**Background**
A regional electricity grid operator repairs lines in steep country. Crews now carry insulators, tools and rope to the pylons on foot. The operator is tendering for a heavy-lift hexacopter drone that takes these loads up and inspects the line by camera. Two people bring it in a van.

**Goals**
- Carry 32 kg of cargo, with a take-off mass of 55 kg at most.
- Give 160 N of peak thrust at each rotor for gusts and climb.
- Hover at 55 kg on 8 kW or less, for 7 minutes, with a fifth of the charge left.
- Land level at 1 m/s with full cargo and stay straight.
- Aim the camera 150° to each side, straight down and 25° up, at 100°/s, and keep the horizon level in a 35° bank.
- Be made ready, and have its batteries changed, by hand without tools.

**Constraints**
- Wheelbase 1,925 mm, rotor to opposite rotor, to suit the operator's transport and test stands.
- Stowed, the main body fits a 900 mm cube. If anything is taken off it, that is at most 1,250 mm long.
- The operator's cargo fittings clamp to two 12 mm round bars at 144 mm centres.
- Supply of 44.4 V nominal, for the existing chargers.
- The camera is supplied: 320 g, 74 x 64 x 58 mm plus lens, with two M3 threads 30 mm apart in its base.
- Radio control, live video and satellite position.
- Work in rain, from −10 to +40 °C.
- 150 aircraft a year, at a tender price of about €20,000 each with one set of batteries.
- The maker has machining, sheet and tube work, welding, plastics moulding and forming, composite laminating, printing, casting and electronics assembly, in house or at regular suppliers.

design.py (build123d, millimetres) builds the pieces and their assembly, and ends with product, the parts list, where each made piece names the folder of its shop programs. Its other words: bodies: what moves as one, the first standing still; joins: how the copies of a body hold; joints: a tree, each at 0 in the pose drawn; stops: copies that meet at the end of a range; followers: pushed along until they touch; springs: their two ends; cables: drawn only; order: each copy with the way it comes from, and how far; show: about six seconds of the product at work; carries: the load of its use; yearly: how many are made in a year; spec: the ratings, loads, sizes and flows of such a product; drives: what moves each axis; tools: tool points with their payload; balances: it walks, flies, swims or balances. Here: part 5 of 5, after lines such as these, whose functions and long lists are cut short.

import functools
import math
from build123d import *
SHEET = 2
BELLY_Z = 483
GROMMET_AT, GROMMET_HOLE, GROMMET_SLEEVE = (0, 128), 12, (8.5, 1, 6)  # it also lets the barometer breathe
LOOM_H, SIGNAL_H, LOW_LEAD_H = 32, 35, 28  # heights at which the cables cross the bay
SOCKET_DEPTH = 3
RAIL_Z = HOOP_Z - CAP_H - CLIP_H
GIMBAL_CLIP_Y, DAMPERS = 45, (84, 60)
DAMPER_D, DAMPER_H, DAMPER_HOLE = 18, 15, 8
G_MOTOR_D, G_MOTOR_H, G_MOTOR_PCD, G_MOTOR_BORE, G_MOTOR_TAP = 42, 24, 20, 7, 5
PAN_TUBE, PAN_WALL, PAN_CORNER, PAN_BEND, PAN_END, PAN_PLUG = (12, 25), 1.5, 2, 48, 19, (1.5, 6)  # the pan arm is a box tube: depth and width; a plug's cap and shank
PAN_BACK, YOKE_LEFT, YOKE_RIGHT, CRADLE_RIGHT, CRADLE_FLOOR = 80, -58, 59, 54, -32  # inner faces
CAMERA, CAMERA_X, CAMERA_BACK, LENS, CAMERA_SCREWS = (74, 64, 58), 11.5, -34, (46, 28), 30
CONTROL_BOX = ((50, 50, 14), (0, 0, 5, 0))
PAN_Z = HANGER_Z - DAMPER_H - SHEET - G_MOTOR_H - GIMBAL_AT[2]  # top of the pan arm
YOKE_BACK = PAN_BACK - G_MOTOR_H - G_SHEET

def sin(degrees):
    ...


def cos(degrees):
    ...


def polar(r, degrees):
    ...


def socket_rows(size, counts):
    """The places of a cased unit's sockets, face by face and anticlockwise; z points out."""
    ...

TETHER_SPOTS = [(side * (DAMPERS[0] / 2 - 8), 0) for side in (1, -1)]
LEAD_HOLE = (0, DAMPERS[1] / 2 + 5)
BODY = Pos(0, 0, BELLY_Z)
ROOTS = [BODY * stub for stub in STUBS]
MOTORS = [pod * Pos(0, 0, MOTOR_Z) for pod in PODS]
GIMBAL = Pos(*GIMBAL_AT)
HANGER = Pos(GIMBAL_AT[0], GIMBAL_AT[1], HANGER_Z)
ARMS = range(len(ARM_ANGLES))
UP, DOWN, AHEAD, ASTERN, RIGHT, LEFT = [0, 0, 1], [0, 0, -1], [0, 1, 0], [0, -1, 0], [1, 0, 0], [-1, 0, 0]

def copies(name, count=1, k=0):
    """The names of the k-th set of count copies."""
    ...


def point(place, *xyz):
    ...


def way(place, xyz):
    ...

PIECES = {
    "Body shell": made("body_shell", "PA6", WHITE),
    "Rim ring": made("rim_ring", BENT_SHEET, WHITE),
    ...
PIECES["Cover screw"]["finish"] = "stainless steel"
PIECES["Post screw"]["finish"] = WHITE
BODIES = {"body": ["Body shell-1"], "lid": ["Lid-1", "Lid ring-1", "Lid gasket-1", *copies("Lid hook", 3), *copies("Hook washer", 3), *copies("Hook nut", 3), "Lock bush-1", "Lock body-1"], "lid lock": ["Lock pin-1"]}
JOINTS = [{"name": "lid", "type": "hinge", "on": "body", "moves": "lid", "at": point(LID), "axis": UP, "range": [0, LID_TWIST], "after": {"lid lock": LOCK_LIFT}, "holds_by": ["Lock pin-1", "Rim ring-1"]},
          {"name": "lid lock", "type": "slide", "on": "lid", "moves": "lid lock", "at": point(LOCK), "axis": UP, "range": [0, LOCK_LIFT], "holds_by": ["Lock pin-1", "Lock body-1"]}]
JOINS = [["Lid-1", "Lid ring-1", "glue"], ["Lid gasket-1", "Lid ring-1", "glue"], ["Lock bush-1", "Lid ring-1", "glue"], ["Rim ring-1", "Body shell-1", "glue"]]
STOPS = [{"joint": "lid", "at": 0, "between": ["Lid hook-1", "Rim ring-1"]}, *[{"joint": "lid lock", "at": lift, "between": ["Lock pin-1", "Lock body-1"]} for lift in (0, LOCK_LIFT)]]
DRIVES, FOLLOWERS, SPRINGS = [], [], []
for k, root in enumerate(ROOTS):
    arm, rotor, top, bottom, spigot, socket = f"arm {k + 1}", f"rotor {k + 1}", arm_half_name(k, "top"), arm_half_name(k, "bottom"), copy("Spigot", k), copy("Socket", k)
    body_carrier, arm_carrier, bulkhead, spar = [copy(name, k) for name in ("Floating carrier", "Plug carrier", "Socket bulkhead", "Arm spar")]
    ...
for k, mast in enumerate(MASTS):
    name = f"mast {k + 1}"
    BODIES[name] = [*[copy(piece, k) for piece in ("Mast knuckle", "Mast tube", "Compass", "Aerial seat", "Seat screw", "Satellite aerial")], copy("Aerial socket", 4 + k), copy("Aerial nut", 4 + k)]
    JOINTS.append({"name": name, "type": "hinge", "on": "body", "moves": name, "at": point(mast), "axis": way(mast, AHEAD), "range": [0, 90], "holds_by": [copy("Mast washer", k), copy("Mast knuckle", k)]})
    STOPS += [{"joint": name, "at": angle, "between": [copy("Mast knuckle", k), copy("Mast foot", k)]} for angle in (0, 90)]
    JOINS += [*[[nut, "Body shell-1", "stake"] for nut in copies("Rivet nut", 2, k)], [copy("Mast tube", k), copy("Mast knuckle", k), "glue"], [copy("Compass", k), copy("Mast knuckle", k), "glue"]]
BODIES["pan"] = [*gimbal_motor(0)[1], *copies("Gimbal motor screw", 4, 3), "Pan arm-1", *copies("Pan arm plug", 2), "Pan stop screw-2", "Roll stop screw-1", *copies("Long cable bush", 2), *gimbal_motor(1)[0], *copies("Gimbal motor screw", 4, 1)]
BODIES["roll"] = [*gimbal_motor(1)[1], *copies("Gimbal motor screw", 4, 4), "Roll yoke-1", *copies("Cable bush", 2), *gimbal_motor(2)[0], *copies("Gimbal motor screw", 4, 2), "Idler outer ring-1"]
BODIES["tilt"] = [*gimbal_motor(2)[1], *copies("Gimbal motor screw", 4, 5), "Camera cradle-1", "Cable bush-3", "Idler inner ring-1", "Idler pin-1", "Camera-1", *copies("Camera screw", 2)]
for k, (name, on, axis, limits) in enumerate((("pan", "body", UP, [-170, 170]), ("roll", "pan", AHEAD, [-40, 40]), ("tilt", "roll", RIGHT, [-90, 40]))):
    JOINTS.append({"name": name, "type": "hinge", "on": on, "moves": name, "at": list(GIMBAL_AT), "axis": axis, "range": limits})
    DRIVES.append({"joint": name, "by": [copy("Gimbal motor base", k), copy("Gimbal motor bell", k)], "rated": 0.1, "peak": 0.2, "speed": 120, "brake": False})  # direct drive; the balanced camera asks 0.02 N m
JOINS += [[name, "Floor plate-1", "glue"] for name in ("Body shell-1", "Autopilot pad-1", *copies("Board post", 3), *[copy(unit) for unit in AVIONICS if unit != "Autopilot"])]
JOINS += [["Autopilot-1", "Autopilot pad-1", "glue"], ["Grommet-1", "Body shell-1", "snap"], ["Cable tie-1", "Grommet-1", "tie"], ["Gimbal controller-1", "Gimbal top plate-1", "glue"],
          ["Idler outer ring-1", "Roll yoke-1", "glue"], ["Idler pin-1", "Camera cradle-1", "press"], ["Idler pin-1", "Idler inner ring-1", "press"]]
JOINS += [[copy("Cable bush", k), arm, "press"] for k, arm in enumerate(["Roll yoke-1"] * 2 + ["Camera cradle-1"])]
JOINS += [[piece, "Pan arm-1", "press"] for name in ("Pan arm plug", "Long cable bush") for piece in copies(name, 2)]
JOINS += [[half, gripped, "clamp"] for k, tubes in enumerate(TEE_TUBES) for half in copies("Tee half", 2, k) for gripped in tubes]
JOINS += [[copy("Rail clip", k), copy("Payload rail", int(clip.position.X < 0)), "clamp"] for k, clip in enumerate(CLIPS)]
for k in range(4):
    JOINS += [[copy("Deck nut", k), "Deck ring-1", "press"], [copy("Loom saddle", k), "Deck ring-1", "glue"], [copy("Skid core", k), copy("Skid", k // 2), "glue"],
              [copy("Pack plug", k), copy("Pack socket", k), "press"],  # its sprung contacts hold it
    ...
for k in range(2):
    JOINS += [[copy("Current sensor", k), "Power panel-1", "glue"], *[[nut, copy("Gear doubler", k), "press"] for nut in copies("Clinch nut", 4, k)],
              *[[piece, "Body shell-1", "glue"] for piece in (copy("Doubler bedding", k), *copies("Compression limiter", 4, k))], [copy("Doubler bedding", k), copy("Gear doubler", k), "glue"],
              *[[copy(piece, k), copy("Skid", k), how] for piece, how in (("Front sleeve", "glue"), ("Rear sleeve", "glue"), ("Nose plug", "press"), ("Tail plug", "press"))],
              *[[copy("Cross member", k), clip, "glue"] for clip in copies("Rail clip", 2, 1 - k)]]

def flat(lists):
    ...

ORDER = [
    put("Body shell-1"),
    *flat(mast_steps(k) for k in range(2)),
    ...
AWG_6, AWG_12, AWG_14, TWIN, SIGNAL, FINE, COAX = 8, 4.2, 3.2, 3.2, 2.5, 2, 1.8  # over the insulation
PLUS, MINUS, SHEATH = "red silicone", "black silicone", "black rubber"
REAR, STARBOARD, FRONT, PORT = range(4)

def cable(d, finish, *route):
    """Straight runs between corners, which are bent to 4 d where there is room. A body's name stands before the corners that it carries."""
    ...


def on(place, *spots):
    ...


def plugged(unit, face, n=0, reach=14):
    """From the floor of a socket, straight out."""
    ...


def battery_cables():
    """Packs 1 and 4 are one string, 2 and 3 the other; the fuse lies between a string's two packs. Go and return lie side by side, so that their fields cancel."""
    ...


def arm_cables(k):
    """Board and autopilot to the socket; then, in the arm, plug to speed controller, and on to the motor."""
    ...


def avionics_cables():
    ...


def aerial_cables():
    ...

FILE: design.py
def gimbal_cables():
    sockets = [on(HANGER * Pos(0, 0, SHEET) * place, (0, 0, -SOCKET_DEPTH), (0, 0, 30)) for place in socket_rows(*CONTROL_BOX)[FRONT]]
    sources = (([*plugged("Converter 12 V", FRONT, 0), *on(BODY, (101, 14, LOW_LEAD_H), (98, 108, LOW_LEAD_H))], (1.3, 1.4), 0), (plugged("Data radio", FRONT), (1.3, -1.4), 1), (plugged("Autopilot", FRONT, 1), (-1.4, 0), 3))
    cables = []
    for start, (x, y), n in sources:
        grommet = BODY * Pos(GROMMET_AT[0] + x, GROMMET_AT[1] + y, 0)
        cables.append(cable(SIGNAL, SHEATH, *start, *on(grommet, (0, 0, 19), (0, 0, sockets[n][0].Z - BELLY_Z)), *sockets[n][::-1]))

    def harness(step):
        """Down through the hollow motors; the leads lie side by side, step apart."""
        shift = Pos(step, step, step)
        hanger, centre, plug = shift * HANGER, shift * GIMBAL, shift * HANGER * Pos(0, 0, SHEET + CONTROL_BOX[0][2] / 2)
        to_hole = on(plug, (0, CONTROL_BOX[0][1] / 2 - SOCKET_DEPTH - step, 0), (*LEAD_HOLE, 0))
        pan = [*to_hole, *on(hanger, (*LEAD_HOLE, -DAMPER_H / 2), (0, 0, -DAMPER_H / 2)), "pan", *on(centre, (0, 0, PAN_Z - PAN_TUBE[0] - 10), (26, -30, PAN_Z - PAN_TUBE[0] - 10))]
        roll = [*pan, *on(centre, (24, -PAN_BACK - PAN_TUBE[0] - 10, 34 - 1.5 * step), (0, -PAN_BACK - PAN_TUBE[0] - 10, 0)), "roll", *on(centre, (0, 4 - YOKE_BACK, 0), (-24, 4 - YOKE_BACK, 0), (-44, -36, 24))]
        return to_hole, pan, roll

    edge, side = DAMPERS[1] / 2 + DAMPER_D / 2 + 6, G_MOTOR_D / 2
    to_pan = [*on(Pos(2.4, 0, 0), *harness(0)[0]), *on(HANGER, (3.6, LEAD_HOLE[1] + 1, -6), (8, edge + 2, -11), (14, edge + 2, -DAMPER_H - 6), (*polar(side, 60), -DAMPER_H - 6))]
    to_roll = [*harness(-1.45)[1], *on(GIMBAL, (26, 4 - PAN_BACK, 34), (side * cos(50), 4 - PAN_BACK, side * sin(50)))]
    to_tilt = [*harness(1.45)[2], *on(GIMBAL, (YOKE_LEFT + 4, -10, side + 12), (YOKE_LEFT + 4, 0, side))]
    to_camera = [*harness(0)[2], *on(GIMBAL, (YOKE_LEFT - 14, -22, 22), (YOKE_LEFT - 14, 0, 0)), "tilt", *on(GIMBAL, (CAMERA_X - CAMERA[0] / 2, 0, 0))]
    tethers = [cable(1, "stainless steel", *on(HANGER, (x, y, SHEET), (x, y, -3), (x, y + 4, -DAMPER_H / 2), (x, y, 3 - DAMPER_H), (x, y, -DAMPER_H - SHEET))) for x, y in TETHER_SPOTS]
    return cables + [cable(FINE, SHEATH, *route) for route in (to_pan, to_roll, to_tilt, to_camera)] + tethers


def spin(turns):
    return {f"rotor {k + 1}": 360 * turns * (1 if k % 2 else -1) for k in ARMS}


product = {
    "name": "Heavy-lift hexacopter, 1925 mm wheelbase",
    "yearly": 150,
    "pieces": PIECES,
    "bodies": BODIES,
    "joins": JOINS,
    "joints": JOINTS,
    "stops": STOPS,
    "followers": FOLLOWERS,
    "springs": SPRINGS,
    "drives": DRIVES,
    "tools": [{"on": "Payload rail-1", "at": [0, 0, RAIL_Z], "payload_kg": 32}],
    "carries": [{"on": copies("Payload rail", 2), "newtons": 314}],
    "balances": True,
    # 44.4 V (50.4 full): two strings of two packs, each with 180 A anti-spark plugs (300 A peak), a 175 A fuse, a current sensor and 6 AWG to the power board; a string carries 90 A in a 55 kg hover, 204 A for seconds.
    # Stop: the lit safety button in the belly goes to the autopilot, which gives the speed controllers no signal until it is pressed; the radio's kill switch takes the signal away, and unplugging the packs the supply.
    # 5 V, 5 A: converter on a fused outlet of the board; autopilot 0.6 A, control receiver 0.1 A; satellite receiver, compasses, current sensors and button 0.4 A through the autopilot.
    # 12 V, 5 A: converter on a second fused outlet; data radio 0.6 A, gimbal controller with its motors and the camera 3.4 A. Its 5 V output is the autopilot's second supply.
    # Rotor motors: an 80 A sensorless controller in each pod; a 12 AWG pair from the board and a signal lead from the autopilot reach it through the arm's plug, and three 14 AWG phases leave it.
    # Gimbal motors and their angle sensors: the gimbal controller's three drivers, one lead each through the hollow shafts; a fourth lead serves the camera and its inertial sensor.
    # Gyros and barometer sit in the autopilot, a compass in each mast; the board's divider and the two current sensors have an input each. Six coaxial leads reach the aerials. Two steel cords back up the dampers.
    "cables": [*battery_cables(), *flat(arm_cables(k) for k in ARMS), *avionics_cables(), *aerial_cables(), *gimbal_cables()],
    "order": ORDER,
    "show": [
        {"move": {**spin(1), "tilt": 20}, "seconds": 1, "steady": True},
        {"move": {**spin(4), "pan": 90, "roll": 20, "tilt": -30}, "seconds": 1.5, "steady": True},
        {"move": {**spin(8), "pan": -90, "roll": -20, "tilt": -90}, "seconds": 2, "steady": True},
        {"move": {**spin(11), "pan": 0, "roll": 0, "tilt": 0}, "seconds": 1.5, "steady": True},
    ],
    "spec": {"grams": 28700, "volts": 44.4, "watts": 8000,
             "loads": [{"on": "Motor base-1", "newtons": 160, "way": way(ROOTS[0], UP), "at": point(MOTORS[0])}]},  # peak thrust, the same on all six arms
}
